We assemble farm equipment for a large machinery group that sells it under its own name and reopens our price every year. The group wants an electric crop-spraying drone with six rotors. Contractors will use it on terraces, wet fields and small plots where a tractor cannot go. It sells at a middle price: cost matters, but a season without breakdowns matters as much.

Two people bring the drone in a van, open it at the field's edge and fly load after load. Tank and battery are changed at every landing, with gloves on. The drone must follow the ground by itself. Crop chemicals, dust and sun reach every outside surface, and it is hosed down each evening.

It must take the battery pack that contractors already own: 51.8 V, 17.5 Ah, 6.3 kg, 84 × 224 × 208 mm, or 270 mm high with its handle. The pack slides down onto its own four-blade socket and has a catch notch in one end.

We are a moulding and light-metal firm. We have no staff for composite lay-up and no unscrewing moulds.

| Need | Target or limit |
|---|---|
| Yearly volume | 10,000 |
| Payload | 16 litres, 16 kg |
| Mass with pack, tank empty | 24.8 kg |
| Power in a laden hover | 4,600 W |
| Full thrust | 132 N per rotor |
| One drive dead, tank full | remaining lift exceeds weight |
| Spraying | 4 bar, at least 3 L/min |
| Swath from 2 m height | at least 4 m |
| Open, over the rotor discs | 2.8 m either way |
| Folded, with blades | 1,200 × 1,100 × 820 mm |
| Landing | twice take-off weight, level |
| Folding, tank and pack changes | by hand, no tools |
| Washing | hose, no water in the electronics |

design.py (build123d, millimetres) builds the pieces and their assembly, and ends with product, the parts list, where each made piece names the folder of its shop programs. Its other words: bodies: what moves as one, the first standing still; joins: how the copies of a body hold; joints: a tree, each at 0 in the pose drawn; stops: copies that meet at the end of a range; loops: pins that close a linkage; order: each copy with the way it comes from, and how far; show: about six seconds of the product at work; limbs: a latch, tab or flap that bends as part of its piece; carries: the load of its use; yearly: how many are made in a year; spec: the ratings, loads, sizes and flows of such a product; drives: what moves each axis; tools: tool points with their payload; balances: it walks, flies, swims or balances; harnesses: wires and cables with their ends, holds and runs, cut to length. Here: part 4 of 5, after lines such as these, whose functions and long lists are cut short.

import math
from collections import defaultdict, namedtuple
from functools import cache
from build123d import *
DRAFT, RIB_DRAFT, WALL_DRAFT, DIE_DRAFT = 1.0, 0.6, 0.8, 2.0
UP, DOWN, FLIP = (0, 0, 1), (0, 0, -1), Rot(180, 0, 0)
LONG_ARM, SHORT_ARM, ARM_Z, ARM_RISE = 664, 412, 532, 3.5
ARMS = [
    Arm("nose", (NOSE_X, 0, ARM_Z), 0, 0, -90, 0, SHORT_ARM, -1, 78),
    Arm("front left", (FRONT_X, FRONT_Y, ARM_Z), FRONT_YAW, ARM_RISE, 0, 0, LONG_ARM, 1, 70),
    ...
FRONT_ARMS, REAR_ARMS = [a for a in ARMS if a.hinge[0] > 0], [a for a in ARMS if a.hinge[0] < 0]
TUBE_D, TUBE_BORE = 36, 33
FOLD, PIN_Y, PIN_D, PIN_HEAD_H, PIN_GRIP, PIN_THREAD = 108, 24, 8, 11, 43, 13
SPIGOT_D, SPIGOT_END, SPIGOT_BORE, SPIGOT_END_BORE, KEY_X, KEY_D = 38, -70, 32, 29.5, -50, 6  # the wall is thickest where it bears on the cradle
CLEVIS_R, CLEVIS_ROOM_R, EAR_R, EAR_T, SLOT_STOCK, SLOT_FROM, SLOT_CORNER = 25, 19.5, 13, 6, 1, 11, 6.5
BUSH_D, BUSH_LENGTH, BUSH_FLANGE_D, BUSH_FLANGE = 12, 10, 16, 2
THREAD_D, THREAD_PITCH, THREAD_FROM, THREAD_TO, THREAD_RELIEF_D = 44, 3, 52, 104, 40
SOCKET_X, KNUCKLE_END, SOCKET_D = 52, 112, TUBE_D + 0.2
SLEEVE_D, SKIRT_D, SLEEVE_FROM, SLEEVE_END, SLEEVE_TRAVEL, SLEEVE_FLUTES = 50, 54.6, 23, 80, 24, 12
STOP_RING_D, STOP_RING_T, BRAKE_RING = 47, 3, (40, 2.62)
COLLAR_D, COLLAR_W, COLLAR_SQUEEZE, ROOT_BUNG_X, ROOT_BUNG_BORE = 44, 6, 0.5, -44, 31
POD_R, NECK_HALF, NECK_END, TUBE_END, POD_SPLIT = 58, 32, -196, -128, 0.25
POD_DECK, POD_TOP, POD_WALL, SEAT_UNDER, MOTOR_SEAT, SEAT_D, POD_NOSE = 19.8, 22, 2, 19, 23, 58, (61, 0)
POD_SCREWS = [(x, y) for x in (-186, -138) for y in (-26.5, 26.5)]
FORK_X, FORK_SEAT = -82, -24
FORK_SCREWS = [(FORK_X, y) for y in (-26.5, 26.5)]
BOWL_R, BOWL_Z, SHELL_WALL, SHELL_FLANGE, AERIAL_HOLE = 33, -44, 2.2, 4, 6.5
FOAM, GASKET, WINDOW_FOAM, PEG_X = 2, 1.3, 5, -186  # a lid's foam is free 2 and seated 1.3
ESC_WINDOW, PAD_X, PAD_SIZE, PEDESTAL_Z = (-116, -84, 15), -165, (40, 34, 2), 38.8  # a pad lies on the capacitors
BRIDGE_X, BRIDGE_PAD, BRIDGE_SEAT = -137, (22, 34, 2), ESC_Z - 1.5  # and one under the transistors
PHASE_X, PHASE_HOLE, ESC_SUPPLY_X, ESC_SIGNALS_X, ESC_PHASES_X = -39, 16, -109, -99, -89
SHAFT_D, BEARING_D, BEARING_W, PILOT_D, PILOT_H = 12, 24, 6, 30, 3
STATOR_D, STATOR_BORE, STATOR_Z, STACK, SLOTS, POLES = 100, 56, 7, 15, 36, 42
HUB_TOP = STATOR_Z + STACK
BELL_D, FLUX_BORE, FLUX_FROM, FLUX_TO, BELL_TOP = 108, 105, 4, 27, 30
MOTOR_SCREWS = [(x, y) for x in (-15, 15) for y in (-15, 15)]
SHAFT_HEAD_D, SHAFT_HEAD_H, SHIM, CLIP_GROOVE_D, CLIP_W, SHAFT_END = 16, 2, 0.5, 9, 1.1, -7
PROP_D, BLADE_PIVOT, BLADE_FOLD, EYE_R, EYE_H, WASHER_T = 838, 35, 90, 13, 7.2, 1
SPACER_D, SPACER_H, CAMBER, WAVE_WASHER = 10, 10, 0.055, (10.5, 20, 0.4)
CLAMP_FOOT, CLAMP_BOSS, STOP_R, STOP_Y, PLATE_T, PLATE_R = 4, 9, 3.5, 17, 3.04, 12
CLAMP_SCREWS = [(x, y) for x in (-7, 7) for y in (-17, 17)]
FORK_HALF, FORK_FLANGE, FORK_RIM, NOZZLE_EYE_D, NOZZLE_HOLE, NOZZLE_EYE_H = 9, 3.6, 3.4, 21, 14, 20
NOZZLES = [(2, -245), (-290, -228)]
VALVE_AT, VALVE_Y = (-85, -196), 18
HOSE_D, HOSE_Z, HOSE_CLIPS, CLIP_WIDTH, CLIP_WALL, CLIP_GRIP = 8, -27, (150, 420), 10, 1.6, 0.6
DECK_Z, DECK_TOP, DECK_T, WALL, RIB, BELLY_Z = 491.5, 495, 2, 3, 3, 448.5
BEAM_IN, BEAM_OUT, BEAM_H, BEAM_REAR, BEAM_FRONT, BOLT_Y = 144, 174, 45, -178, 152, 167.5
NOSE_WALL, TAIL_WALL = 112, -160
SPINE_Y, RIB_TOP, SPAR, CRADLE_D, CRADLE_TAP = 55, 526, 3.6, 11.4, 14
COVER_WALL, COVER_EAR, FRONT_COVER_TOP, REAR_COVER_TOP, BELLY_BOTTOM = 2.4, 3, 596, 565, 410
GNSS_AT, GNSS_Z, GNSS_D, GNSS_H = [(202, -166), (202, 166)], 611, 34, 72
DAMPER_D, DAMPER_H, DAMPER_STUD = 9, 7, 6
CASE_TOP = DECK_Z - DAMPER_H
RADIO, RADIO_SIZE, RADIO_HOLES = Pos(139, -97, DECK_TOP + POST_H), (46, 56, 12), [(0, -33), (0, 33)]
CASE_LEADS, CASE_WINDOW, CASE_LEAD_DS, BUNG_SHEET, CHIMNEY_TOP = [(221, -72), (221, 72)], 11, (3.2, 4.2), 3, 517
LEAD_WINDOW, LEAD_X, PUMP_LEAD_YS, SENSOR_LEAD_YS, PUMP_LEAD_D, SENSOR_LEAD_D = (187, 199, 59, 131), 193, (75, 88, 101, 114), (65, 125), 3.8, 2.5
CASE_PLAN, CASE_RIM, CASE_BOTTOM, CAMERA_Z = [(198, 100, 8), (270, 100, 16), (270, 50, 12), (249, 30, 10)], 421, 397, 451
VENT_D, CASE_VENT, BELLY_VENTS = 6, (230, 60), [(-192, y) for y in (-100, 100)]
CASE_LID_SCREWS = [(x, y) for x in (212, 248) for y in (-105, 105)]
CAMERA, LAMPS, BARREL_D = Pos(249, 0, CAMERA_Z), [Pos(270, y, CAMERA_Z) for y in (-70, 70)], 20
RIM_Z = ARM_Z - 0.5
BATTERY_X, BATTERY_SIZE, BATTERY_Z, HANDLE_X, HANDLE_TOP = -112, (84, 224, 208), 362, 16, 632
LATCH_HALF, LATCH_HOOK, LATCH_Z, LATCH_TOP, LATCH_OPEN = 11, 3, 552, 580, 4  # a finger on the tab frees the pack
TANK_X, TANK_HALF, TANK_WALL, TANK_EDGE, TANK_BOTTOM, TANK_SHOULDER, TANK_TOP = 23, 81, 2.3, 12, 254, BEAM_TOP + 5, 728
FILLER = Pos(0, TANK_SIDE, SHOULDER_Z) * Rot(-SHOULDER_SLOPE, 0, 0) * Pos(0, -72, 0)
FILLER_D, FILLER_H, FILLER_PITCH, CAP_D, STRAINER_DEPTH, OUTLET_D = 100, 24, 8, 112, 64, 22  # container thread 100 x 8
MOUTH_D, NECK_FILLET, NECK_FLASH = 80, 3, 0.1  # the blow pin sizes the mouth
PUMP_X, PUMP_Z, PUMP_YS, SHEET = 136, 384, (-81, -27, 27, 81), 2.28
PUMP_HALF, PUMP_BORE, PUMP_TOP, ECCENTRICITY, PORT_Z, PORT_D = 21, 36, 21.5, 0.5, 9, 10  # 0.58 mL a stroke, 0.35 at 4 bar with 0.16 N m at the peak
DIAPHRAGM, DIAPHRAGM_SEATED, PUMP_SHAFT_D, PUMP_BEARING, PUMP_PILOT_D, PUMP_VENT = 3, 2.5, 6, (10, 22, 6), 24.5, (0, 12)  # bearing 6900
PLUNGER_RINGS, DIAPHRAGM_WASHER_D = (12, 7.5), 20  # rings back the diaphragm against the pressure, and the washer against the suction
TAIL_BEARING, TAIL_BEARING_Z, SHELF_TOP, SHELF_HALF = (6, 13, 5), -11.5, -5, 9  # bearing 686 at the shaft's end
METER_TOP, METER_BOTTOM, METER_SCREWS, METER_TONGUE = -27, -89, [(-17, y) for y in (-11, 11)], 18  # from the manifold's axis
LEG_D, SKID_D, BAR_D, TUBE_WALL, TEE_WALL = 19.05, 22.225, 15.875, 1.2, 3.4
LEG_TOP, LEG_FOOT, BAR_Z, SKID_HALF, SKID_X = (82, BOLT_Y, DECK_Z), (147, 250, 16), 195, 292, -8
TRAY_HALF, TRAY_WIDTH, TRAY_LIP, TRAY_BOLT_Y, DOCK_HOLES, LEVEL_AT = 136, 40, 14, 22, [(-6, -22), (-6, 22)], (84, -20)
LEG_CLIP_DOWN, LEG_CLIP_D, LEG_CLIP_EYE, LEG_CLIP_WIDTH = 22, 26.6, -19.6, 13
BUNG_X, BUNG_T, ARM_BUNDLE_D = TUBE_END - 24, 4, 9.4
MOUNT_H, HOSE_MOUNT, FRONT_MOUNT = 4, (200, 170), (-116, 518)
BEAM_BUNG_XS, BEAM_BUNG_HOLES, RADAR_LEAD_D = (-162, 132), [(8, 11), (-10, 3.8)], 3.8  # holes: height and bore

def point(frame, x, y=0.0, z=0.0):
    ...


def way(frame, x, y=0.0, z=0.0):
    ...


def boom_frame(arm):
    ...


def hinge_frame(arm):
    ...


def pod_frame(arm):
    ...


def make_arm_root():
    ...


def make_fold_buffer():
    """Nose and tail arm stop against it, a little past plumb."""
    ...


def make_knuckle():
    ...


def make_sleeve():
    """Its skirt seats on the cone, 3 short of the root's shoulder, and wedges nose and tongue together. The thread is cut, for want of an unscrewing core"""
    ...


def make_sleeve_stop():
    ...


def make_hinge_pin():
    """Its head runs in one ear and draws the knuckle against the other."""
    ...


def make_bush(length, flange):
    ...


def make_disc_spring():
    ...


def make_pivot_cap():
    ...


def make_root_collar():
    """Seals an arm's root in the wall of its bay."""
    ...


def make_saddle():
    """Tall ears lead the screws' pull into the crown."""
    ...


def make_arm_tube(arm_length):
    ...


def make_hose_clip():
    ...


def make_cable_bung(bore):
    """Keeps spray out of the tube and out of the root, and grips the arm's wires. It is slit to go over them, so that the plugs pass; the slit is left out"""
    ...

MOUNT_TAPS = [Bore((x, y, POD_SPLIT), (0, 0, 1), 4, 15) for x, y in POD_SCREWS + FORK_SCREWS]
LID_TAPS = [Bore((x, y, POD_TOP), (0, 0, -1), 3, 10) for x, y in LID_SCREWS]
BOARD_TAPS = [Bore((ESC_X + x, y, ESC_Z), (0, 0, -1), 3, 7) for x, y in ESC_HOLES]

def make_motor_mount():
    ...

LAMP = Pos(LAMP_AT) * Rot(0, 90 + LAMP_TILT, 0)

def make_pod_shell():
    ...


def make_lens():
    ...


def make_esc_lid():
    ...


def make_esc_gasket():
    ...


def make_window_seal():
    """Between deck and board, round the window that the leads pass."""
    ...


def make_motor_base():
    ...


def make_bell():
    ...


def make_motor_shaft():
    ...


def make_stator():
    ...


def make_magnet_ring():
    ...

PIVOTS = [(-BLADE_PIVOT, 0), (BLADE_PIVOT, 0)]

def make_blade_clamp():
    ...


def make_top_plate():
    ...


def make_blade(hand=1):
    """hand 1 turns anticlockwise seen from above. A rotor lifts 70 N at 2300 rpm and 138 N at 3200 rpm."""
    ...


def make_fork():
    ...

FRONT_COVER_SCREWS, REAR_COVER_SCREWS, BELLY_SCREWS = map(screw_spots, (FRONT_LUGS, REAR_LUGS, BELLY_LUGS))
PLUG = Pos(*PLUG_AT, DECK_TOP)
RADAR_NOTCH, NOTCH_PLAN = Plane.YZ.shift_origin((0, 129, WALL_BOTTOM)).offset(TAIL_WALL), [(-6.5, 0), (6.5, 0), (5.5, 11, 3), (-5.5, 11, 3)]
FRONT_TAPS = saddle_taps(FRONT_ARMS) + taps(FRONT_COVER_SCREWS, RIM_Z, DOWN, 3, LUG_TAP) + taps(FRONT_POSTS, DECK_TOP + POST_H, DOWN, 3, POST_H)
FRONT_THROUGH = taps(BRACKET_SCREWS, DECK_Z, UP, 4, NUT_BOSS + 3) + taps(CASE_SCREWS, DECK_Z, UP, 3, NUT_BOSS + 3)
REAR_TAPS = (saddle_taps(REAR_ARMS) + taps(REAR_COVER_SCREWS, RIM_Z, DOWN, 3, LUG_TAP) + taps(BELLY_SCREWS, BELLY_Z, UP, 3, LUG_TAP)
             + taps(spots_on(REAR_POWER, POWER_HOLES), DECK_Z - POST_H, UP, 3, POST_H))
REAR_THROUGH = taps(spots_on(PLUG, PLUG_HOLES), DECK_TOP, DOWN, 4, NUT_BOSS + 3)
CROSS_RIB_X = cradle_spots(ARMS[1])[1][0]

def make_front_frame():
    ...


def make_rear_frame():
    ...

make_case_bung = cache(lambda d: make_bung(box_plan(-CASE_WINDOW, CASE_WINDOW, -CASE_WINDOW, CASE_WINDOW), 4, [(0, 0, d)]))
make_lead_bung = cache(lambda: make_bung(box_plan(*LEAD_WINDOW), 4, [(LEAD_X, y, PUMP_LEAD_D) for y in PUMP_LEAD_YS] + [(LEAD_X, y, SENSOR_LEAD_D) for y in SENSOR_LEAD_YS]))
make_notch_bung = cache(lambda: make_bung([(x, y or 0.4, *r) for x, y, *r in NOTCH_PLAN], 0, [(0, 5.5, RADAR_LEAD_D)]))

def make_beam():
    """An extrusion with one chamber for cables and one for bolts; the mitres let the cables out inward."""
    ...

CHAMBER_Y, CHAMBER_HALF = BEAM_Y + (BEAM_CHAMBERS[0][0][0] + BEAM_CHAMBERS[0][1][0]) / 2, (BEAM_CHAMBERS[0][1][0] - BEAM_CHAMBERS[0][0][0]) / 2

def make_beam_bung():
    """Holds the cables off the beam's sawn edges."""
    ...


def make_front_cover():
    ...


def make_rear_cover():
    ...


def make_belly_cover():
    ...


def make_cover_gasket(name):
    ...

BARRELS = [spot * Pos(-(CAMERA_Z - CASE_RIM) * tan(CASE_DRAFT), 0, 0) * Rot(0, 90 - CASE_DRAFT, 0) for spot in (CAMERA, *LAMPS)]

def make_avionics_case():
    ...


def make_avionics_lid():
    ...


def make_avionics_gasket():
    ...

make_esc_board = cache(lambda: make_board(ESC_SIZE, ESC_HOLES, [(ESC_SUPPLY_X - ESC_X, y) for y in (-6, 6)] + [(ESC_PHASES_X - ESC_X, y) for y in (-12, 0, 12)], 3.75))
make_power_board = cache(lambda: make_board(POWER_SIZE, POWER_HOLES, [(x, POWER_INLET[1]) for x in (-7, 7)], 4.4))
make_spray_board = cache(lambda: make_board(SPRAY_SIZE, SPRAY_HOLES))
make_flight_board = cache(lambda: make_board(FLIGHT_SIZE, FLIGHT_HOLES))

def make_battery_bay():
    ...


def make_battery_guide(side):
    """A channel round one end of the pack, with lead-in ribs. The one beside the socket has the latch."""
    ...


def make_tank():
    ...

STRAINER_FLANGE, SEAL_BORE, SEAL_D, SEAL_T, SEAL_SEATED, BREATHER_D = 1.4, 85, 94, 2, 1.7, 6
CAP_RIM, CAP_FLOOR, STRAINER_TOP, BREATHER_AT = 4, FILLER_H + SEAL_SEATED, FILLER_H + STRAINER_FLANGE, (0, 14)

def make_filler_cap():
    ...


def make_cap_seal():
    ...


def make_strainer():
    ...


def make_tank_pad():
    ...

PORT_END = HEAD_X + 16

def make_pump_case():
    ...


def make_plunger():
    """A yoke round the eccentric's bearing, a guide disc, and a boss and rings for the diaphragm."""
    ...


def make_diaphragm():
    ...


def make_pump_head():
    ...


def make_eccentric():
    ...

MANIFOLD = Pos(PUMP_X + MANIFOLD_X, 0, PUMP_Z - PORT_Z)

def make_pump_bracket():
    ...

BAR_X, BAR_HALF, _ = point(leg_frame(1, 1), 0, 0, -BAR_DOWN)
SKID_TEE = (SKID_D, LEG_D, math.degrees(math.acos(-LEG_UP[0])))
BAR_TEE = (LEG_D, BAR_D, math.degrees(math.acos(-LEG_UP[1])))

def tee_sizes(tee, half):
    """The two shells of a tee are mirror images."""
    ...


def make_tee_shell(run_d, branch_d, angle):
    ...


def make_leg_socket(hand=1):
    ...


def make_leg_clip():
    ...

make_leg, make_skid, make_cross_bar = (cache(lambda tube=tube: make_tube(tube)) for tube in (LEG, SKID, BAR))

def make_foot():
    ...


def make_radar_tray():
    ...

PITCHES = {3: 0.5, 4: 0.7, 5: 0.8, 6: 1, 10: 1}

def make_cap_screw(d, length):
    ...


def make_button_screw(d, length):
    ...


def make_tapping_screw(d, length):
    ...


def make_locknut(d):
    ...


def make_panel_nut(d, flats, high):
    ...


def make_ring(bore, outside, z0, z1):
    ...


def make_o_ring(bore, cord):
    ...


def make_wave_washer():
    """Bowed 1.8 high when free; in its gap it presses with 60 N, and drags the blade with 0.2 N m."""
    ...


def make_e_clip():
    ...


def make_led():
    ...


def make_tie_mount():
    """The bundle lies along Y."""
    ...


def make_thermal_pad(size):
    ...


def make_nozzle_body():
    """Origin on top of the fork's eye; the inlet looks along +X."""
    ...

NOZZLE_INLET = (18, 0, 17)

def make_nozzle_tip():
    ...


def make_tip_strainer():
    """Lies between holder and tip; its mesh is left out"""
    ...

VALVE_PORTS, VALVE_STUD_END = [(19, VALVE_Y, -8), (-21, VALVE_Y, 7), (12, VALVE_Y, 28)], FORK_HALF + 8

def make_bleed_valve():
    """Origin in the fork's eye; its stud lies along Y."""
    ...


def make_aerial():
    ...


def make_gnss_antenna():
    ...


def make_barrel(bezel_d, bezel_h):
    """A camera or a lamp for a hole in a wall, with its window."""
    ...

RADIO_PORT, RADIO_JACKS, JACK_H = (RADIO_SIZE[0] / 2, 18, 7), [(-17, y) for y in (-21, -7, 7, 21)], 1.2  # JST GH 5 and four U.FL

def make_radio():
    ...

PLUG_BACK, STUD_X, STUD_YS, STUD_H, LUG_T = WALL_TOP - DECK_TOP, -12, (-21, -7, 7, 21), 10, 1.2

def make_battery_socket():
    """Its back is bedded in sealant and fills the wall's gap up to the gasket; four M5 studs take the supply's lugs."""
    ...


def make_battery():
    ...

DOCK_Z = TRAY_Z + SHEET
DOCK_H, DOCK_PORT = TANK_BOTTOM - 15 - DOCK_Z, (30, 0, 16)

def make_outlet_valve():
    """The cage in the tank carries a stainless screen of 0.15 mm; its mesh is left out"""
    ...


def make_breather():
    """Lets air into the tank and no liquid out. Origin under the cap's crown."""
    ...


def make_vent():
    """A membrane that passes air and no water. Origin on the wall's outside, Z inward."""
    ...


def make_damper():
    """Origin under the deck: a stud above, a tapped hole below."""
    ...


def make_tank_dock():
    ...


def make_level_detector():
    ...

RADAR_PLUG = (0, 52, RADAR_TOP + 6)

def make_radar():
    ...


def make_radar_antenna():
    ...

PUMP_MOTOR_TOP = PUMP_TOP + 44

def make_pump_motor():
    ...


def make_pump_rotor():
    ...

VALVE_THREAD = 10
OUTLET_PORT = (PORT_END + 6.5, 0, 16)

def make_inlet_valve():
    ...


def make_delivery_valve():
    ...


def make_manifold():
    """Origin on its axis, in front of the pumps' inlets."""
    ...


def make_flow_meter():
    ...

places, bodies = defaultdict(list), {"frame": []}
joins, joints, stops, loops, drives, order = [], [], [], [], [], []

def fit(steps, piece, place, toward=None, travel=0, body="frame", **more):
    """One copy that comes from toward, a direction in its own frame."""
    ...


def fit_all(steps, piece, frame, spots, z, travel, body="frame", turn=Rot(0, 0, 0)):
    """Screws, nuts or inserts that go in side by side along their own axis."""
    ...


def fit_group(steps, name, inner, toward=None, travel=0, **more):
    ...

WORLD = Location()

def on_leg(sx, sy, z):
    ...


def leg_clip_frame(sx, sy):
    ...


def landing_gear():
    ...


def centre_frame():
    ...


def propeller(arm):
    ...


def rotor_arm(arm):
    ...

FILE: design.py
def close_pod(arm, tube):
    pod, body, steps, sprays = pod_frame(arm), f"{arm.name} fold", [], arm.length == LONG_ARM
    shell = fit(steps, "Pod shell", pod, body=body)
    lens = fit(steps, "Front lens" if arm in FRONT_ARMS else "Rear lens", pod * LAMP, UP, 10, body)
    joins.extend([[lens, shell, "glue"], [fit(steps, "Arm LED", pod * LAMP * Pos(0, 0, -5), DOWN, 10, body), lens, "glue"], [tube, shell, "clamp"]])
    if sprays and arm in FRONT_ARMS:
        fit(steps, "Aerial", pod * Pos(0, 0, BOWL_Z), DOWN, 14, body)
        fit_all(steps, "Nut M6", pod, [(0, 0)], BOWL_Z + SHELL_WALL, 10, body)
    fit_group(order, f"{arm.name} shell", steps, way(pod, *DOWN), 30)
    fit_all(order, "Screw M4x14", pod, POD_SCREWS, -POD_SPLIT - SHELL_FLANGE, 18, body, FLIP)
    fit_all(order, "Tapping screw 3.5x32", pod, [POD_NOSE], POD_TOP, 36, body)
    if sprays:
        steps = []
        fit(steps, "Fork", pod, body=body)
        for (x, z), turn in zip(NOZZLES, (180, 0)):
            eye = pod * Pos(x, 0, z) * Rot(0, 0, turn)
            fit(steps, "Nozzle body", eye, UP, 32, body)
            fit(steps, "Tip strainer", eye * Pos(0, 0, -NOZZLE_EYE_H - 9.5), DOWN, 18, body)
            fit(steps, "Nozzle tip", eye * Pos(0, 0, -NOZZLE_EYE_H) * Rot(0, 0, 90), DOWN, 12, body)
        fit_group(order, f"{arm.name} fork", steps, way(pod, *DOWN), 10)
    fit_all(order, "Screw M4x35", pod, FORK_SCREWS, FORK_SEAT - FORK_FLANGE * sprays, 300, body, FLIP)
    if sprays:
        fit(order, "Bleed valve", stud := pod * Pos(VALVE_AT[0], 0, VALVE_AT[1]), (0, 1, 0), 30, body)
        fit_all(order, "Locknut M6", stud * Plane.XZ.location, [(0, 0)], FORK_HALF, 12, body)
        for x in HOSE_CLIPS:
            joins.append([fit(order, "Hose clip", boom_frame(arm) * Pos(x, 0, 0) * Plane.YZ.location, (0, -1, 0), 34, body), tube, "snap"])


def covers():
    steps = []
    fit(steps, "Front cover", WORLD)
    for x, y in GNSS_AT:
        fit(steps, "Satellite antenna", Pos(x, y, GNSS_Z), UP, 14)
        fit_all(steps, "Nut M12", WORLD, [(x, y)], GNSS_Z - COVER_WALL, 12, turn=FLIP)
    for name, frame, toward in (("Front gasket", "Front frame-1", UP), ("Rear gasket", "Rear frame-1", UP), ("Belly gasket", "Rear frame-1", DOWN)):
        joins.append([fit(order, name, WORLD, toward, 40), frame, "glue"])
    fit_group(order, "nose cover", steps, UP, 50)
    fit_all(order, "Screw M3x10", WORLD, FRONT_COVER_SCREWS, RIM_Z + COVER_EAR, 16)
    fit(order, "Rear cover", WORLD, UP, 40)
    fit_all(order, "Screw M3x10", WORLD, REAR_COVER_SCREWS, RIM_Z + COVER_EAR, 16)
    belly = fit(order, "Belly cover", WORLD, DOWN, 40)
    fit_all(order, "Screw M3x10", WORLD, BELLY_SCREWS, BELLY_Z - COVER_EAR, 16, turn=FLIP)
    joins.extend([fit(order, "Vent", Pos(x, y, BELLY_BOTTOM), DOWN, 8), belly, "snap"] for x, y in BELLY_VENTS)
    joins.append([fit(order, "Avionics gasket", Pos(0, 0, CASE_RIM - FOAM), DOWN, 6), "Avionics case-1", "glue"])
    lid = fit(order, "Avionics lid", WORLD, DOWN, 6, path=[[0, 0, -8], [80, 0, 0]])
    joins.append([fit(order, "Vent", Pos(*CASE_VENT, CASE_BOTTOM), DOWN, 8), lid, "snap"])  # the barometers' static port
    fit_all(order, "Tapping screw 3.5x13", WORLD, CASE_LID_SCREWS, CASE_RIM - GASKET - COVER_EAR, 16, turn=FLIP)

def payload():
    steps, lid, middle = [], [], Pos(TANK_X, 0, 0)
    neck = middle * FILLER
    tank = fit(steps, "Tank", middle, body="tank")
    joins.append([fit(steps, "Outlet valve", Pos(TANK_X, 0, TANK_BOTTOM), DOWN, 30, "tank"), tank, "weld"])
    joins.append([fit(steps, "Strainer", neck * Pos(0, 0, NECK_FLASH), UP, 70, "tank"), tank, "rests"])
    cap = fit(lid, "Filler cap", neck, body="filler cap")
    joins.append([fit(lid, "Cap seal", neck * Pos(0, 0, CAP_FLOOR - SEAL_T), DOWN, 24, "filler cap"), cap, "press"])
    joins.append([fit(lid, "Breather", neck * Pos(*BREATHER_AT, CAP_FLOOR), UP, 14, "filler cap"), cap, "snap"])
    fit_group(steps, "cap", lid, way(neck, *UP), 24, lead=FILLER_PITCH, at=point(neck, 0))
    fit_group(order, "tank", steps, UP, 330)
    fit(order, "Battery", WORLD, UP, 220, "battery")
    for name, at, lift, hold in (("tank", (TANK_X, 0, TANK_SHOULDER), 330, {"lifts_off": True}),
                                 ("battery", (BATTERY_X, 0, BATTERY_Z), 220, {"after": {"latch": LATCH_OPEN}, "holds_by": "hand"})):
        joints.append({"name": name, "type": "slide", "on": "frame", "moves": name, "at": at, "axis": UP, "range": [0, lift], "comes_out": True, **hold})  # lifted out by hand, with play all round
    joints.append({"name": "filler cap", "type": "screw", "on": "tank", "moves": "filler cap", "at": point(neck, 0, 0, FILLER_H), "axis": way(neck, *UP), "pitch": FILLER_PITCH, "range": [0, 1080], "comes_out": True})


FRONT_TIE = Pos(CROSS_RIB_X - RIB / 2 - 0.3, FRONT_MOUNT[0], DECK_Z + 1) * Rot(0, WALL_DRAFT, 0) * Pos(0, 0, FRONT_MOUNT[1] - DECK_Z) * Rot(0, -90, 0)
DOCK = Pos(TANK_X, 0, DOCK_Z)
landing_gear()
centre_frame()
for arm, tube in [(arm, rotor_arm(arm)) for arm in ARMS]:
    close_pod(arm, tube)
covers()
for arm in ARMS:
    propeller(arm)
payload()


# Supply
#   Battery rail, 51.8 V, 89 A in a laden hover: the pack's own switch and protection, its socket, and an AWG8 pair from lugs there to each power board.
#   Each power board: three XT60, each behind a 40 A fuse, at 15 A through the arms to the speed controllers, which limit their motors to 40 A and drive the arm lamps.
#   Pump rail, 51.8 V, fuse 3.5 A: front power board, spray board, four pumps with their own drivers. The spray board makes 12 V for flow meter and level switch.
#   12 V rail, 2.4 A: two 1 A converters on each power board, joined by diodes and the link, so that any one may fail. It feeds the flight board, and behind a fuse each radio, camera, lamps and radar.
#   One CAN bus at 250 kbit/s joins flight board, spray board, radar and the six speed controllers, and each controller has a pulse line of its own besides.
#   The stop command comes by radio, and the pack's switch cuts all drives.
harnesses = []
FRONT_BOARD, REAR_BOARD, FLIGHT, SPRAY = "Power board-1", "Power board-2", "Flight board-1", "Spray board-1"
ARM_AMPS, PHASE_AMPS, COAX_D, COMMAND_D, SUCTION_D = 15, 20, 1.13, 4, 12


def socket(board, ref, **more):
    return {"board": board, "ref": ref, **more}


def terminal(copy, by, frame, at, out, row=None, **more):
    return {"on": copy, "by": by, "at": point(frame, *at), "out": way(frame, *out), **({"row": way(frame, *row)} if row else {}), **more}


def station(frame, at, along, **more):
    return {"at": point(frame, *at), "along": way(frame, *along), **more}


def leg_number(sx, sy):
    return 2 + sy + (sx < 0)


def gear_ties(sx, d):
    """Ties that lead a thin cable along a cross bar and up the left leg."""
    ties = {name: station(on_leg(sx, 1, z), (sx * ((LEG_D + d) / 2 + 0.2), 0, 0), UP, tie=f"Leg-{leg_number(sx, 1)}") for name, z in (("low", 270), ("high", 360))}
    return {"bar": station(WORLD, (sx * BAR_X, 120, BAR_Z + (BAR_D + d) / 2 + 0.2), (0, 1, 0), tie=f"Cross bar-{1 + (sx < 0)}"), **ties}


def via(frame, *points):
    return [point(frame, *p) for p in points]


def straight(nets, size, amps, first=1):
    """Wires from pin to like pin: nets and colours in the order of the pins."""
    return [[net, f"a.{pin}", f"b.{pin}", f"{size} {colour}", load] for pin, ((net, colour), load) in enumerate(zip(nets, amps), first)]


def pulses(nets):
    return list(zip(nets, ("white", "blue", "brown", "grey", "orange", "violet")))


def lead(name, after, a, b, route, holds=None, cover=None, **cores):
    harnesses.append({"name": name, "after": after, "ends": {"a": a, "b": b}, "holds": holds or {}, "runs": [{"via": ["a", *route, "b"], **({"cover": cover} if cover else {})}], **cores})


def hose(name, after, a, b, route, colour, d=HOSE_D, holds=None):
    lead(name, after, a, b, route, holds, cables=[{"kind": f"{colour} PU hose", "d": d, "from": "a", "to": "b"}])


def coax(a, b):
    return {"kind": "coax", "d": COAX_D, "from": a, "to": b}


def jack(k):
    return terminal("Radio-1", "U.FL", RADIO, (*RADIO_JACKS[k], RADIO_SIZE[2] + JACK_H), UP, exit=(1, 0, 0), keyed="numbered flag")


BATTERY_PAIR, CAN_PAIR, TWELVE = [("VBAT", "red"), ("GND", "black")], [("CANH", "yellow"), ("CANL", "green")], [("+12V", "red"), ("GND", "black")]

# Arms: board, its outlet, the breakout above or below it, the lengths from there to the bus plug and to the root's bung, and the way to the root
Feed = namedtuple("Feed", "board outlet breakout heading to_bus to_root route cover", defaults=[None])
FEEDS = {
    "nose": Feed(FRONT_BOARD, 2, (159, 0, 557), (1, 0, 2), 48, 195, [(180, 0, 572), (203, 0, 545)]),
    "front left": Feed(FRONT_BOARD, 3, (159, 31, 556), (0, 1, 2), 47, 175, [(175, 68, 574), (194, 105, 545)]),
    "front right": Feed(FRONT_BOARD, 1, (159, -33, 556), (0, -1, 2), 48, 175, [(175, -68, 574), (194, -105, 545)]),
    "rear left": Feed(REAR_BOARD, 3, (-207, 38, 435), (0, 2, -1), 42, 160, [(-200, 80, 424), (-178, 120, 440)]),
    "rear right": Feed(REAR_BOARD, 1, (-207, -42, 435), (0, -2, -1), 51, 155, [(-200, -80, 424), (-178, -120, 440)]),
    "tail": Feed(REAR_BOARD, 2, (-194, 6, 435), (2, 1, -1), 44, 255, [(-175, 45, 432), (-180, 72, 470), (-180, 70, 510), (-172, 35, 538)], "braid"),  # covered against the deck's window
}
ROOT_TO_POD = {LONG_ARM: 600, SHORT_ARM: 345}


def arm_wiring(k, arm):
    pod, joint, feed, controller, head = pod_frame(arm), hinge_frame(arm), FEEDS[arm.name], f"Speed controller-{k}", f"@{arm.name} head"
    pads = lambda ref: socket(controller, ref, out=way(pod, *DOWN), after=controller)
    coil = terminal(f"Stator-{k}", "lead", pod, (PHASE_X, 0, MOTOR_SEAT + STATOR_Z - 3), DOWN, (0, 1, 0), pitch=4)
    lead(f"{arm.name} phases", controller, pads("J2"), coil, [80, *via(pod, (-64, 0, 2))],
         wires=straight([("PH_C", "blue"), ("PH_B", "black"), ("PH_A", "red")], "AWG14 silicone", [PHASE_AMPS] * 3))
    lamp = terminal(f"Arm LED-{k}", "solder", pod * LAMP, (0, 0, -9), DOWN, (1, 0, 0), pitch=2.54)
    lead(f"{arm.name} lamp", head, pads("J4"), lamp, [105, *via(pod, (-92, -6, 0), (-64, -13, 0)), "rib", 100, *via(pod, (8, -22, -8))],
         {"rib": station(pod, (-23, -13, 6.9), (1, 0, 0), by="glue", on=f"Motor mount-{k}")}, "twisted", wires=straight([("LED_A", "red"), ("LED_K", "black")], "AWG26", [0.02] * 2))
    label = {"keyed": "arm's number on a flag"}
    cores = [[net, str(pin), str(pin), colour, 0.05] for pin, (net, colour) in enumerate([*CAN_PAIR, (f"P{feed.outlet}>PULSE", "white"), ("GND", "brown")], 1)]
    to_root = ["bay", feed.to_root, *feed.route, *via(joint, (SPIGOT_END, 0, 0)), "root"]
    main = {"name": f"{arm.name} arm", "after": head,
            "ends": {"power": socket(feed.board, f"J{1 + feed.outlet}", **label), "bus": socket(feed.board, f"J{4 + feed.outlet}", **label), "drive": pads("J1"), "command": pads("J3")},
            "holds": {"bay": station(WORLD, feed.breakout, feed.heading), "root": station(joint, (ROOT_BUNG_X + BUNG_T / 2, 0, 0), (1, 0, 0), by=f"Root bung-{k}"),
                      "pod": station(pod, (BUNG_X + BUNG_T / 2, 0, 0), (1, 0, 0), by=f"Cable bung-{k}")},
            "runs": [["power", 31, "bay"], ["bus", feed.to_bus, "bay"], {"via": to_root, "cover": feed.cover} if feed.cover else to_root,
                     {"via": ["root", ROOT_TO_POD[arm.length], *via(joint, (0, 0, 0), (KNUCKLE_END, 0, 0)), "pod"], "cover": "braid"}, ["pod", 55, "drive"], ["pod", 66, "command"]],
            "wires": [[f"ARM_{feed.outlet}>VBAT", "power.2", "drive.1", "AWG12 silicone red", ARM_AMPS], ["GND", "power.1", "drive.2", "AWG12 silicone black", ARM_AMPS]],
            "cables": [{"kind": "2x2x0.14 screened twisted pair", "d": COMMAND_D, "from": "bus", "to": "command", "cores": cores}]}
    if arm in FRONT_ARMS and arm.length == LONG_ARM:
        left = arm.hinge[1] > 0
        main["ends"] |= {"radio": jack(1 + left), "aerial": terminal(f"Aerial-{2 - left}", "lead", pod, (0, 0, BOWL_Z + 10), UP)}
        main["runs"] += [["radio", 150 if left else 95, (140, -70, 540), "bay"], ["pod", 180, *via(pod, (-100, 6, -13), (-30, 6, -12)), "aerial"]]
        main["cables"].append(coax("radio", "aerial"))
    harnesses.append(main)


def spray_line(j, arm):
    """One pump feeds one arm: the inner pumps the front arms, the outer ones the rear."""
    pod, side, front = pod_frame(arm), 1 if arm.hinge[1] > 0 else -1, arm in FRONT_ARMS
    k = PUMP_YS.index(side * PUMP_YS[2 if front else 3])
    valve, colour, last = pod * Pos(VALVE_AT[0], 0, VALVE_AT[1]), "white" if front else "black", f"Hose clip-{2 * j}"
    ports = [terminal(f"Bleed valve-{j}", "fitting", valve, port, (port[0], 0, port[2])) for port in VALVE_PORTS]
    holds = {name: station(boom_frame(arm), (x, 0, HOSE_Z), (1, 0, 0), by=f"Hose clip-{2 * j - 1 + n}") for n, (name, x) in enumerate(zip(("inner", "outer"), HOSE_CLIPS))}
    if front:
        holds["deck"] = station(WORLD, (HOSE_MOUNT[0], side * HOSE_MOUNT[1], DECK_Z - MOUNT_H - HOSE_D / 2), (0, 1, 0), tie=f"Tie mount-{1 + (side > 0)}")
        route = [190, (185, side * 50, 456), (188, side * 110, 470), "deck", 201]
    else:
        holds |= {name: station(leg_clip_frame(sx, side), (0, LEG_CLIP_EYE, 0), (1, 0, 0), by=f"Leg clip-{leg_number(sx, side)}") for name, sx in (("front leg", 1), ("rear leg", -1))}
        route = [195, (176, side * 105, 450), (150, side * 168, 466), "front leg", 170, "rear leg", 284, (-128, side * 202, 445), (-160, side * 220, 402), (-208, side * 258, 398)]
    hose(f"{arm.name} hose", last, terminal(f"Delivery valve-{k + 1}", "fitting", Pos(PUMP_X, PUMP_YS[k], PUMP_Z + PORT_Z), OUTLET_PORT, UP), ports[2],
         [*route, "inner", HOSE_CLIPS[1] - HOSE_CLIPS[0], "outer", 275, *via(pod, (-140, 8, -44), (-80, 18, -95))], colour, holds=holds)
    for n, ((x, z), turn) in enumerate(zip(NOZZLES, (180, 0))):
        inlet = terminal(f"Nozzle body-{2 * j - 1 + n}", "fitting", pod * Pos(x, 0, z) * Rot(0, 0, turn), NOZZLE_INLET, (14, 0, 5))
        hose(f"{arm.name} nozzle {n + 1}", last, ports[n], inlet, [(61, 180)[n]], colour)


def frame_wiring():
    heavy, signal = straight(BATTERY_PAIR, "AWG8 silicone", [3 * ARM_AMPS + 4] * 2), straight(CAN_PAIR, "AWG26", [0.05] * 2)
    lugs_at = lambda ys: terminal("Battery socket-1", "ring M5", PLUG, (STUD_X, sum(ys) / 2, PLUG_BACK), (-1, 0, 0), UP, pins={str(n): point(PLUG, STUD_X, y, PLUG_BACK) for n, y in enumerate(ys, 1)})
    beam_bungs = lambda side, z: {name: station(WORLD, (x + BUNG_SHEET / 2, side * CHAMBER_Y, DECK_TOP + BEAM_H / 2 + z), (1, 0, 0), by=f"Beam bung-{n + 1 - side}") for n, (name, x) in enumerate(zip(("rear", "front"), BEAM_BUNG_XS), 1)}
    (heavy_z, heavy_d), (link_z, _), between = *BEAM_BUNG_HOLES, BEAM_BUNG_XS[1] - BEAM_BUNG_XS[0]
    lead("rear supply", "Battery socket-1", lugs_at(STUD_YS[2:]), socket(REAR_BOARD, "J1", out=UP, after=REAR_BOARD), [70, (-200, -58, 530), (-198, -47, 505)], wires=heavy)
    lead("front supply", "@right beam", lugs_at(STUD_YS[:2]), socket(FRONT_BOARD, "J1", out=UP, after=FRONT_BOARD),
         [120, (-212, -122, 528), "rear", between, "front", 61, "rib", 115, (160, -80, 536), (147, -55, 540)],
         {**beam_bungs(-1, heavy_z), "rib": station(FRONT_TIE, (0, 0, MOUNT_H + heavy_d / 2 + 0.3), (0, 1, 0), tie="Tie mount-3")}, "braid", wires=heavy)
    lead("bus link", "@left beam", socket(FRONT_BOARD, "J9"), socket(REAR_BOARD, "J8"), [175, (134, 60, 548), (156, 132, 528), "front", between, "rear", 170, (-197, 135, 512), (-199, 110, 492), (-196, 75, 458)],
         beam_bungs(1, link_z), "twisted", wires=[*straight([("LINK>+12V", "red"), ("GND", "black")], "AWG24", [1.4] * 2),
                                                  *straight([*CAN_PAIR, *pulses(f"P{n + 3}>P{n}" for n in (1, 2, 3))], "AWG26", [0.05] * 5, first=3)])
    lead("pump supply", SPRAY, socket(FRONT_BOARD, "J10"), socket(SPRAY, "J1", keyed="socket and plug of opposite sex"), [65, (132, 48, 545)], wires=straight([("GND", "black"), ("VPUMP>VBAT", "red")], "AWG18 silicone", [3.2] * 2))
    lead("spray bus", SPRAY, socket(FRONT_BOARD, "J11"), socket(SPRAY, "J2"), [85, (122, 48, 535)], cover="twisted", wires=signal)
    in_deck = lambda y: {"bung": station(WORLD, (LEAD_X, y, DECK_TOP - BUNG_SHEET / 2), UP, by="Lead bung-1", after="Lead bung-1")}
    for k, (y, slot, below) in enumerate(zip(PUMP_YS, PUMP_LEAD_YS, (140, 100, 68, 95)), 1):
        taped = y < PUMP_YS[-1]
        holds = {"deck": station(WORLD, (142 + 8 * k, y + 45, DECK_Z - 2.1), (0, 1, 0), by="tape", on="Front frame-1")} if taped else {}
        tail = [(183, slot - 8, 476), "deck", 75] if taped else [(180, slot - 8, 474), (154, y + 12, 476)]
        motor_lead = terminal(f"Pump motor-{k}", "lead", Pos(PUMP_X, y, PUMP_Z), (8, 0, PUMP_MOTOR_TOP), UP, (0, 1, 0), pitch=1.6)
        lead(f"pump {k}", "@pump rack", socket(SPRAY, f"J{2 + k}", keyed="pump's number on a flag"), motor_lead, [85, (181, slot, 536), "bung", below, *tail], holds | in_deck(slot), "sleeve",
             wires=straight([*BATTERY_PAIR, (f"SPEED_{k}", "white"), (f"TACHO_{k}", "blue")], "AWG24", [0.8, 0.8, 0.01, 0.01]))
    lead("flow meter", "@pump rack", socket(SPRAY, "J7", keyed="flag"), terminal("Flow meter-1", "lead", MANIFOLD, (-16, 19, METER_TOP - 24), (0, 1, 0), (1, 0, 0), pitch=1.3),
         [90, (178, 65, 534), "bung", 200, (182, 56, 460), (178, 54, 375)], in_deck(SENSOR_LEAD_YS[0]), "sleeve", wires=straight([*TWELVE, ("FLOW", "white")], "AWG26", [0.05, 0.05, 0.01]))
    lead("level switch", "@nose", terminal("Level detector-1", "lead", Pos(*LEVEL_AT, DOCK_Z), (0, 0, -14), DOWN, (1, 0, 0), pitch=1.3), socket(SPRAY, "J8", keyed="flag", fitted_in_place=True),
         [170, (92, 10, 172), (104, 62, 196), "bar", 130, "low", 92, "high", 200, (125, 165, 410), (186, 135, 440), "bung", 90, (178, 125, 534)],
         gear_ties(1, 2.6) | in_deck(SENSOR_LEAD_YS[1]), "sleeve", wires=straight([*TWELVE, ("LEVEL", "white")], "AWG26", [0.05, 0.05, 0.01]))
    notch = station(RADAR_NOTCH.location, (0, NOTCH_PLAN[2][1] / 2, -BUNG_SHEET / 2), UP, by="Notch bung-1")
    lead("radar", "@tail", terminal("Radar-1", "lead", WORLD, RADAR_PLUG, UP, (1, 0, 0), pitch=1.5), socket(REAR_BOARD, "J12", fitted_in_place=True),
         [180, (-25, 56, 230), (-100, 75, 212), "bar", 130, "low", 92, "high", 145, (-115, 170, 415), (-138, 133, 450), "wall", 140, (-186, 110, 456), (-186, 50, 450)],
         gear_ties(-1, 4) | {"wall": notch}, "sleeve", wires=straight([("+12V>RADAR", "red"), ("GND", "black"), *CAN_PAIR], "AWG24", [1, 1, 0.05, 0.05]))
    hose("suction hose", "@nose", terminal("Tank dock-1", "fitting", DOCK, DOCK_PORT, (1, 0, 0)), terminal("Flow meter-1", "fitting", MANIFOLD, (0, 0, METER_BOTTOM), DOWN), [190], "black", SUCTION_D)


def avionics_wiring():
    right, left = ({name: station(WORLD, (x, y, top - BUNG_SHEET / 2), UP, by=f"{bung}-{k}") for k, (name, top) in enumerate((("case", CASE_TOP), ("deck", CHIMNEY_TOP)), 1)}
                   for bung, (x, y) in zip(("Radio bung", "Flight bung"), CASE_LEADS))
    slack = CHIMNEY_TOP - CASE_TOP + 1.5  # lets the module float on its dampers
    lead("flight supply", "@avionics", socket(FLIGHT, "J1"), socket(FRONT_BOARD, "J8", fitted_in_place=True), [70, (222, 56, 448), "case", slack, "deck", 120, (205, 66, 540), (165, 50, 540)], left, "twisted",
         wires=[*straight(TWELVE, "AWG24", [1.4] * 2), *straight([*CAN_PAIR, *pulses(f"P{n}" for n in range(1, 7))], "AWG26", [0.05] * 8, first=3)])
    lead("radio link", "@avionics", socket(FLIGHT, "J2"), terminal("Radio-1", "JST GH 5", RADIO, RADIO_PORT, (1, 0, 0), (0, 1, 0), fitted_in_place=True),
         [65, (221, -58, 451), "case", slack, "deck", 90, (205, -75, 538), (180, -79, 532), (176, -79, 516)], right, "sleeve",
         wires=straight([("RADIO", "red"), ("GND", "black"), ("TX", "white"), ("RX", "blue"), ("VIDEO", "yellow")], "AWG26", [0.5, 0.5, 0.01, 0.01, 0.01]))
    back = lambda copy, barrel: terminal(copy, "lead", barrel, (0, 0, -16), DOWN, (0, 1, 0), pitch=1.3)
    lead("camera", "Camera-1", socket(FLIGHT, "J3"), back("Camera-1", BARRELS[0]), [55, (212, -16, 449)], cover="twisted", wires=straight([("CAMERA", "red"), ("GND", "black"), ("VIDEO", "yellow")], "AWG26", [0.2, 0.2, 0.01]))
    for k in (1, 2):
        lead(f"spot lamp {k}", f"Lamp-{k}", socket(FLIGHT, f"J{3 + k}", keyed="length"), back(f"Lamp-{k}", BARRELS[k]), [58], cover="twisted", wires=straight([("SPOTS", "red"), ("LAMPS", "black")], "AWG26", [0.25] * 2))
    taped = {name: station(WORLD, (NOSE_WALL + WALL + 0.15, y, RIB_TOP + 1.5), (0, 1, 0), by="tape", on="Front frame-1") for name, y in (("near", -25), ("far", 100))}
    routes = [[170, (140, -110, 560), (180, -135, 578)], [65, (134, -60, 526), "near", 126, "far", 175, (128, 125, 560), (180, 140, 578)]]
    for k, ((x, y), route, holds) in enumerate(zip(GNSS_AT, routes, ({}, taped)), 1):
        lead(f"satellite antenna {k}", "@front right shell", jack(3 * k - 3), terminal(f"Satellite antenna-{k}", "lead", WORLD, (x, y, GNSS_Z - 10), DOWN), route, holds, cables=[coax("a", "b")])


frame_wiring()
avionics_wiring()
for k, arm in enumerate(ARMS, 1):
    arm_wiring(k, arm)
for j, arm in enumerate([arm for arm in ARMS if arm.length == LONG_ARM], 1):
    spray_line(j, arm)

if __name__ == "__main__":
    assembly = Compound(children=[
        *[place * make_front_frame() for place in places["Front frame"]],  # Front frame
        *[place * make_rear_frame() for place in places["Rear frame"]],  # Rear frame
        *[place * make_beam() for place in places["Beam"]],  # Beam
        *[place * make_front_cover() for place in places["Front cover"]],  # Front cover
        *[place * make_rear_cover() for place in places["Rear cover"]],  # Rear cover
        *[place * make_belly_cover() for place in places["Belly cover"]],  # Belly cover
        *[place * make_avionics_case() for place in places["Avionics case"]],  # Avionics case
        *[place * make_avionics_lid() for place in places["Avionics lid"]],  # Avionics lid
        *[place * make_avionics_gasket() for place in places["Avionics gasket"]],  # Avionics gasket
        *[place * make_case_bung(CASE_LEAD_DS[0]) for place in places["Radio bung"]],  # Radio bung
        *[place * make_case_bung(CASE_LEAD_DS[1]) for place in places["Flight bung"]],  # Flight bung
        *[place * make_lead_bung() for place in places["Lead bung"]],  # Lead bung
        *[place * make_notch_bung() for place in places["Notch bung"]],  # Notch bung
        *[place * make_beam_bung() for place in places["Beam bung"]],  # Beam bung
        *[place * make_cover_gasket("front") for place in places["Front gasket"]],  # Front gasket
        *[place * make_cover_gasket("rear") for place in places["Rear gasket"]],  # Rear gasket
        *[place * make_cover_gasket("belly") for place in places["Belly gasket"]],  # Belly gasket
        *[place * make_vent() for place in places["Vent"]],  # Vent
        *[place * make_damper() for place in places["Damper"]],  # Damper
        *[place * make_battery_guide(1) for place in places["Battery guide"]],  # Battery guide
        *[place * make_battery_guide(-1) for place in places["Battery latch"]],  # Battery latch
        *[place * make_battery_bay() for place in places["Battery bay"]],  # Battery bay
        *[place * make_arm_root() for place in places["Arm root"]],  # Arm root
        *[place * make_saddle() for place in places["Saddle"]],  # Saddle
        *[place * make_knuckle() for place in places["Knuckle"]],  # Knuckle
        *[place * make_sleeve() for place in places["Sleeve"]],  # Sleeve
        *[place * make_sleeve_stop() for place in places["Sleeve stop"]],  # Sleeve stop
        *[place * make_fold_buffer() for place in places["Fold buffer"]],  # Fold buffer
        *[place * make_hinge_pin() for place in places["Hinge pin"]],  # Hinge pin
        *[place * make_bush(BUSH_LENGTH, BUSH_FLANGE) for place in places["Hinge bush"]],  # Hinge bush
        *[place * make_bush(EAR_T, 0) for place in places["Ear bush"]],  # Ear bush
        *[place * make_disc_spring() for place in places["Disc spring"]],  # Disc spring
        *[place * make_root_collar() for place in places["Root collar"]],  # Root collar
        *[place * make_cable_bung(ROOT_BUNG_BORE) for place in places["Root bung"]],  # Root bung
        *[place * make_pivot_cap() for place in places["Pivot cap"]],  # Pivot cap
        *[place * make_o_ring(*BRAKE_RING) for place in places["Sleeve brake"]],  # Sleeve brake
        *[place * make_arm_tube(LONG_ARM) for place in places["Long tube"]],  # Long tube
        *[place * make_arm_tube(SHORT_ARM) for place in places["Short tube"]],  # Short tube
        *[place * make_hose_clip() for place in places["Hose clip"]],  # Hose clip
        *[place * make_leg_clip() for place in places["Leg clip"]],  # Leg clip
        *[place * make_cable_bung(TUBE_BORE) for place in places["Cable bung"]],  # Cable bung
        *[place * make_tie_mount() for place in places["Tie mount"]],  # Tie mount
        *[place * make_motor_mount() for place in places["Motor mount"]],  # Motor mount
        *[place * make_pod_shell() for place in places["Pod shell"]],  # Pod shell
        *[place * make_lens() for place in places["Front lens"]],  # Front lens
        *[place * make_lens() for place in places["Rear lens"]],  # Rear lens
        *[place * make_led() for place in places["Arm LED"]],  # Arm LED
        *[place * make_esc_lid() for place in places["Controller lid"]],  # Controller lid
        *[place * make_esc_gasket() for place in places["Controller gasket"]],  # Controller gasket
        *[place * make_window_seal() for place in places["Window seal"]],  # Window seal
        *[place * make_thermal_pad(PAD_SIZE) for place in places["Thermal pad"]],  # Thermal pad
        *[place * make_thermal_pad(BRIDGE_PAD) for place in places["Bridge pad"]],  # Bridge pad
        *[place * make_esc_board() for place in places["Speed controller"]],  # Speed controller
        *[place * make_motor_base() for place in places["Motor base"]],  # Motor base
        *[place * make_bell() for place in places["Bell"]],  # Bell
        *[place * make_motor_shaft() for place in places["Motor shaft"]],  # Motor shaft
        *[place * make_stator() for place in places["Stator"]],  # Stator
        *[place * make_magnet_ring() for place in places["Magnet ring"]],  # Magnet ring
        *[place * make_ring(16.4, BEARING_D, 0, BEARING_W) for place in places["Bearing outer ring"]],  # Bearing outer ring
        *[place * make_ring(SHAFT_D, 15.84, 0, BEARING_W) for place in places["Bearing inner ring"]],  # Bearing inner ring
        *[place * make_ring(SHAFT_D + 0.1, 15.5, 0, SHIM) for place in places["Shim"]],  # Shim
        *[place * make_e_clip() for place in places["E clip"]],  # E clip
        *[place * make_blade_clamp() for place in places["Blade clamp"]],  # Blade clamp
        *[place * make_top_plate() for place in places["Top plate"]],  # Top plate
        *[place * make_blade(1) for place in places["Blade anticlockwise"]],  # Blade anticlockwise
        *[place * make_blade(-1) for place in places["Blade clockwise"]],  # Blade clockwise
        *[place * make_ring(6.2, SPACER_D, 0, SPACER_H) for place in places["Pivot spacer"]],  # Pivot spacer
        *[place * make_ring(SPACER_D + 0.2, 24, 0, WASHER_T) for place in places["Friction washer"]],  # Friction washer
        *[place * make_wave_washer() for place in places["Wave washer"]],  # Wave washer
        *[place * make_fork() for place in places["Fork"]],  # Fork
        *[place * make_nozzle_body() for place in places["Nozzle body"]],  # Nozzle body
        *[place * make_nozzle_tip() for place in places["Nozzle tip"]],  # Nozzle tip
        *[place * make_tip_strainer() for place in places["Tip strainer"]],  # Tip strainer
        *[place * make_bleed_valve() for place in places["Bleed valve"]],  # Bleed valve
        *[place * make_aerial() for place in places["Aerial"]],  # Aerial
        *[place * make_power_board() for place in places["Power board"]],  # Power board
        *[place * make_spray_board() for place in places["Spray board"]],  # Spray board
        *[place * make_flight_board() for place in places["Flight board"]],  # Flight board
        *[place * make_radio() for place in places["Radio"]],  # Radio
        *[place * make_gnss_antenna() for place in places["Satellite antenna"]],  # Satellite antenna
        *[place * make_barrel(27, 4) for place in places["Camera"]],  # Camera
        *[place * make_barrel(26, 4) for place in places["Lamp"]],  # Lamp
        *[place * make_battery_socket() for place in places["Battery socket"]],  # Battery socket
        *[place * make_battery() for place in places["Battery"]],  # Battery
        *[place * make_tank() for place in places["Tank"]],  # Tank
        *[place * make_tank_pad() for place in places["Tank pad"]],  # Tank pad
        *[place * make_strainer() for place in places["Strainer"]],  # Strainer
        *[place * make_filler_cap() for place in places["Filler cap"]],  # Filler cap
        *[place * make_cap_seal() for place in places["Cap seal"]],  # Cap seal
        *[place * make_breather() for place in places["Breather"]],  # Breather
        *[place * make_outlet_valve() for place in places["Outlet valve"]],  # Outlet valve
        *[place * make_tank_dock() for place in places["Tank dock"]],  # Tank dock
        *[place * make_level_detector() for place in places["Level detector"]],  # Level detector
        *[place * make_pump_bracket() for place in places["Pump bracket"]],  # Pump bracket
        *[place * make_pump_case() for place in places["Pump case"]],  # Pump case
        *[place * make_plunger() for place in places["Plunger"]],  # Plunger
        *[place * make_eccentric() for place in places["Eccentric"]],  # Eccentric
        *[place * make_ring(*PUMP_BEARING[:2], 0, PUMP_BEARING[2]) for place in places["Pump bearing"]],  # Pump bearing
        *[place * make_ring(8.8, TAIL_BEARING[1], 0, TAIL_BEARING[2]) for place in places["Tail bearing outer ring"]],  # Tail bearing outer ring
        *[place * make_ring(TAIL_BEARING[0], 8.2, 0, TAIL_BEARING[2]) for place in places["Tail bearing inner ring"]],  # Tail bearing inner ring
        *[place * make_diaphragm() for place in places["Diaphragm"]],  # Diaphragm
        *[place * make_ring(3.2, DIAPHRAGM_WASHER_D, 0, 0.8) for place in places["Diaphragm washer"]],  # Diaphragm washer
        *[place * make_pump_head() for place in places["Pump head"]],  # Pump head
        *[place * make_pump_motor() for place in places["Pump motor"]],  # Pump motor
        *[place * make_pump_rotor() for place in places["Pump rotor"]],  # Pump rotor
        *[place * make_inlet_valve() for place in places["Inlet valve"]],  # Inlet valve
        *[place * make_delivery_valve() for place in places["Delivery valve"]],  # Delivery valve
        *[place * make_manifold() for place in places["Manifold"]],  # Manifold
        *[place * make_flow_meter() for place in places["Flow meter"]],  # Flow meter
        *[place * make_skid() for place in places["Skid"]],  # Skid
        *[place * make_leg() for place in places["Leg"]],  # Leg
        *[place * make_cross_bar() for place in places["Cross bar"]],  # Cross bar
        *[place * make_tee_shell(*tee_sizes(SKID_TEE, "A")) for place in places["Skid tee A"]],  # Skid tee A
        *[place * make_tee_shell(*tee_sizes(SKID_TEE, "B")) for place in places["Skid tee B"]],  # Skid tee B
        *[place * make_tee_shell(*tee_sizes(BAR_TEE, "A")) for place in places["Bar tee A"]],  # Bar tee A
        *[place * make_tee_shell(*tee_sizes(BAR_TEE, "B")) for place in places["Bar tee B"]],  # Bar tee B
        *[place * make_leg_socket(1) for place in places["Leg socket A"]],  # Leg socket A
        *[place * make_leg_socket(-1) for place in places["Leg socket B"]],  # Leg socket B
        *[place * make_foot() for place in places["Foot"]],  # Foot
        *[place * make_radar_tray() for place in places["Radar tray"]],  # Radar tray
        *[place * make_radar() for place in places["Radar"]],  # Radar
        *[place * make_radar_antenna() for place in places["Radar antenna"]],  # Radar antenna
        *[place * make_panel_nut(6, 10, 3.2) for place in places["Nut M6"]],  # Nut M6
        *[place * make_panel_nut(12, 17, 4) for place in places["Nut M12"]],  # Nut M12
        *[place * make_panel_nut(BARREL_D, 24, 4) for place in places["Nut M20"]],  # Nut M20
        *[place * make_button_screw(4, 16) for place in places["Bolt M4x16"]],  # Bolt M4x16
        *[place * make_button_screw(4, 25) for place in places["Bolt M4x25"]],  # Bolt M4x25
        *[place * make_button_screw(4, 30) for place in places["Bolt M4x30"]],  # Bolt M4x30
        *[place * make_button_screw(4, 35) for place in places["Bolt M4x35"]],  # Bolt M4x35
        *[place * make_button_screw(5, 55) for place in places["Bolt M5x55"]],  # Bolt M5x55
        *[place * make_button_screw(5, 60) for place in places["Bolt M5x60"]],  # Bolt M5x60
        *[place * make_locknut(4) for place in places["Locknut M4"]],  # Locknut M4
        *[place * make_locknut(5) for place in places["Locknut M5"]],  # Locknut M5
        *[place * make_locknut(6) for place in places["Locknut M6"]],  # Locknut M6
        *[place * make_locknut(8) for place in places["Locknut M8"]],  # Locknut M8
        *[place * make_cap_screw(3, 10) for place in places["Screw M3x10"]],  # Screw M3x10
        *[place * make_cap_screw(3, 6) for place in places["Screw M3x6"]],  # Screw M3x6
        *[place * make_cap_screw(4, 10) for place in places["Screw M4x10"]],  # Screw M4x10
        *[place * make_cap_screw(4, 14) for place in places["Screw M4x14"]],  # Screw M4x14
        *[place * make_cap_screw(4, 35) for place in places["Screw M4x35"]],  # Screw M4x35
        *[place * make_cap_screw(4, 8) for place in places["Screw M4x8"]],  # Screw M4x8
        *[place * make_cap_screw(5, 25) for place in places["Screw M5x25"]],  # Screw M5x25
        *[place * make_cap_screw(6, 20) for place in places["Screw M6x20"]],  # Screw M6x20
        *[place * make_tapping_screw(2.9, 9.5) for place in places["Tapping screw 2.9x9.5"]],  # Tapping screw 2.9x9.5
        *[place * make_tapping_screw(3.5, 13) for place in places["Tapping screw 3.5x13"]],  # Tapping screw 3.5x13

        *[place * make_tapping_screw(3.5, 16) for place in places["Tapping screw 3.5x16"]],  # Tapping screw 3.5x16
        *[place * make_tapping_screw(3.5, 32) for place in places["Tapping screw 3.5x32"]],  # Tapping screw 3.5x32
    ])


def made(name, material, finish, **more):
    return {name: {"folder": name.lower().replace(" ", "_"), "material": material, "finish": finish, **more}}


def unit(name, sold_as, grams, finish="black plastic", material="PA6-GF30", **more):
    return {name: {"bought": sold_as, "grams": grams, "finish": finish, "material": material, **more}}


def thread(male, d, pitch, start, end):
    return {"male": male, "d": d, "pitch": pitch, "from": start, "to": end}


def tapped(spots, d, pitch, z0, z1):
    return [thread(False, d, pitch, (x, y, z0), (x, y, z1)) for x, y in spots]


def tapped_bores(bores):
    return [thread(False, b.d, PITCHES[b.d], b.at, tuple(Vector(b.at) + Vector(b.along) * (b.depth - 2 * PITCHES[b.d]))) for b in bores]


NYLON, DIE_CAST, TUBING, BLACK, COAT, GREY, WHITE = "PA6-GF30", "aluminium A380", "aluminium 6061-T6", "#1d1e21 plastic", "#222326 paint", "#3a3d42 plastic", "#f2f2ef plastic"
STANDARDS = {"Screw": "ISO4762", "Bolt": "ISO7380", "Tapping screw": "TAPPING", "Locknut": "ISO10511"}
RADAR_UNIT, PUMP_MOTOR = "24 GHz scanning radar 12 V 12 W, IP67, with antenna motor", "brushless motor with driver 58.8 V 40 W 3000 rpm, current limit, part-knurled 6 mm shaft"
OUTRUNNER = "frameless outrunner motor 10015, 75 rpm/V, 58.8 V 2400 W"
VALVE_STUD = [thread(True, PORT_D, 1, (PORT_END, 0, 0), (PORT_END - VALVE_THREAD, 0, 0))]
pieces = {
    **made("Front frame", DIE_CAST, COAT, threads=tapped_bores(FRONT_TAPS + FRONT_THROUGH)), **made("Rear frame", DIE_CAST, COAT, threads=tapped_bores(REAR_TAPS + REAR_THROUGH)),
    **made("Beam", "aluminium 6063-T6", COAT),
    **made("Front cover", "PC-ABS", GREY), **made("Rear cover", "PC-ABS", GREY), **made("Belly cover", "PC-ABS", BLACK),
    **made("Avionics case", "PC-ABS", "#f0481c plastic"), **made("Avionics lid", "PC-ABS", BLACK), **made("Avionics gasket", "foam", "black rubber"),
    **made("Radio bung", "rubber EPDM", "black rubber"), **made("Flight bung", "rubber EPDM", "black rubber"), **made("Lead bung", "rubber EPDM", "black rubber"),
    **made("Notch bung", "rubber EPDM", "black rubber"), **made("Beam bung", "rubber EPDM", "black rubber"),
    **made("Front gasket", "foam", "black rubber"), **made("Rear gasket", "foam", "black rubber"), **made("Belly gasket", "foam", "black rubber"),
    **unit("Vent", "snap-in ePTFE membrane vent for a 6 mm hole, IP67", 0.3, material="TPE"),
    **unit("Damper", "silicone gel vibration mount M3 male-female 9 x 7, 2 N/mm", 1.5, "grey rubber", "silicone",  # the 0.35 kg module floats at 24 Hz
           threads=[thread(True, 3, 0.5, (0, 0, 0), (0, 0, DAMPER_STUD)), *tapped([(0, 0)], 3, 0.5, -DAMPER_H, 4.5 - DAMPER_H)]),
    **made("Battery bay", NYLON, "#2a2c31 plastic"), **made("Battery guide", NYLON, "#2a2c31 plastic"), **made("Battery latch", NYLON, "#2a2c31 plastic"),
    **made("Arm root", DIE_CAST, COAT), **made("Saddle", DIE_CAST, "aluminium"),
    **made("Knuckle", DIE_CAST, COAT, threads=[thread(True, THREAD_D, THREAD_PITCH, (THREAD_FROM, 0, 0), (THREAD_TO, 0, 0))]),
    **made("Sleeve", NYLON, "#2a2c31 plastic", threads=[thread(False, THREAD_D, THREAD_PITCH, (THREAD_FROM, 0, 0), (SLEEVE_END, 0, 0))]),
    **made("Sleeve stop", "rubber EPDM", "black rubber"), **made("Fold buffer", "rubber EPDM", "black rubber"), "Sleeve brake": {"bought": f"ORING {BRAKE_RING[0]}x{BRAKE_RING[1]}"},
    **made("Hinge pin", "stainless steel 304", "stainless steel", threads=[thread(True, PIN_D, 1.25, (0, 0, -PIN_GRIP), (0, 0, -PIN_GRIP - PIN_THREAD))]),
    **unit("Hinge bush", "flanged bronze bush 8 x 12 x 12, flange 16 x 2", 8, "bronze", "phosphor bronze"), **unit("Ear bush", "bronze bush 8 x 12 x 6", 3.3, "bronze", "phosphor bronze"),
    **unit("Disc spring", "disc spring DIN 2093 23 x 8.2 x 0.9, free height 1.6", 2.6, "stainless steel", "stainless spring steel 301"), **made("Pivot cap", "rubber EPDM", "#9c1f2e rubber"),
    **made("Root collar", "rubber EPDM", "black rubber"), **made("Root bung", "rubber EPDM", "black rubber"),
    **made("Hose clip", "PA6", BLACK, flexible=True), **made("Leg clip", "PA6", BLACK, flexible=True), **made("Cable bung", "rubber EPDM", "black rubber"), **unit("Tie mount", "self-adhesive cable tie mount 12 x 12", 0.3, material="PA6"),
    **unit("Long tube", f"roll-wrapped carbon fibre tube {TUBE_D} x {TUBE_BORE} x {LONG_ARM + TUBE_END - SOCKET_X}, one 6.1 hole", 122, "#26272a plastic", "carbon fibre"),
    **unit("Short tube", f"roll-wrapped carbon fibre tube {TUBE_D} x {TUBE_BORE} x {SHORT_ARM + TUBE_END - SOCKET_X}, one 6.1 hole", 58, "#26272a plastic", "carbon fibre"),
    **made("Motor mount", DIE_CAST, "#303236 paint", threads=tapped_bores(MOUNT_TAPS + LID_TAPS + BOARD_TAPS)),
    **made("Pod shell", NYLON, BLACK),
    "Front lens": {"folder": "lens", "material": "PC", "finish": "#ff3a24 plastic"}, "Rear lens": {"folder": "lens", "material": "PC", "finish": "#16281e plastic"},
    "Arm LED": {"bought": "LED 5"},
    **made("Controller lid", DIE_CAST, COAT), **made("Controller gasket", "foam", "black rubber"), **made("Window seal", "foam", "black rubber"),
    **unit("Thermal pad", "self-adhesive thermal gap pad 40 x 34 x 2, 3 W/mK", 7, "grey rubber", "silicone"),
    **unit("Bridge pad", "self-adhesive thermal gap pad 22 x 34 x 2, 3 W/mK", 4, "grey rubber", "silicone"),
    **made("Speed controller", "FR4", "green"), **made("Power board", "FR4", "green"), **made("Spray board", "FR4", "green"), **made("Flight board", "FR4", "green"),
    **made("Motor base", DIE_CAST, "aluminium", threads=tapped(MOTOR_SCREWS, 4, 0.7, 0, STATOR_Z - 0.5)),
    **made("Bell", DIE_CAST, "#3c3f45 paint", threads=tapped(CLAMP_SCREWS, 4, 0.7, BELL_TOP, HUB_TOP + 1.2)),
    **made("Motor shaft", "stainless steel 420", "stainless steel"),
    **unit("Stator", OUTRUNNER, 290, "copper", "electrical steel M270-35A"), **unit("Magnet ring", OUTRUNNER, 150, "#17181c paint", "mild steel S235"),
    "Bearing outer ring": {"bought": "BEARING 6901"}, "Bearing inner ring": {"bought": "BEARING 6901"}, "E clip": {"bought": "DIN6799 9"},
    **unit("Shim", "shim washer 12 x 15.5 x 0.5", 0.3, "stainless steel", "stainless steel 304"),
    **made("Blade clamp", DIE_CAST, "#3c3f45 paint", threads=tapped(PIVOTS, 6, 1, CLAMP_BOSS, 0)), **made("Top plate", "aluminium 7075-T6", "#4a4d54 anodised aluminium"),
    **made("Blade anticlockwise", NYLON, "#555b66 plastic"), **made("Blade clockwise", NYLON, "#555b66 plastic"),
    **unit("Friction washer", "acetal thrust washer 10.2 x 24 x 1", 0.5, "#2a2c31 plastic", "acetal (POM)"),
    **unit("Wave washer", "curved spring washer 10.5 x 20 x 0.4, free height 1.8, 60 N at 0.8", 0.7, "stainless steel", "stainless spring steel 301", flexible=True),
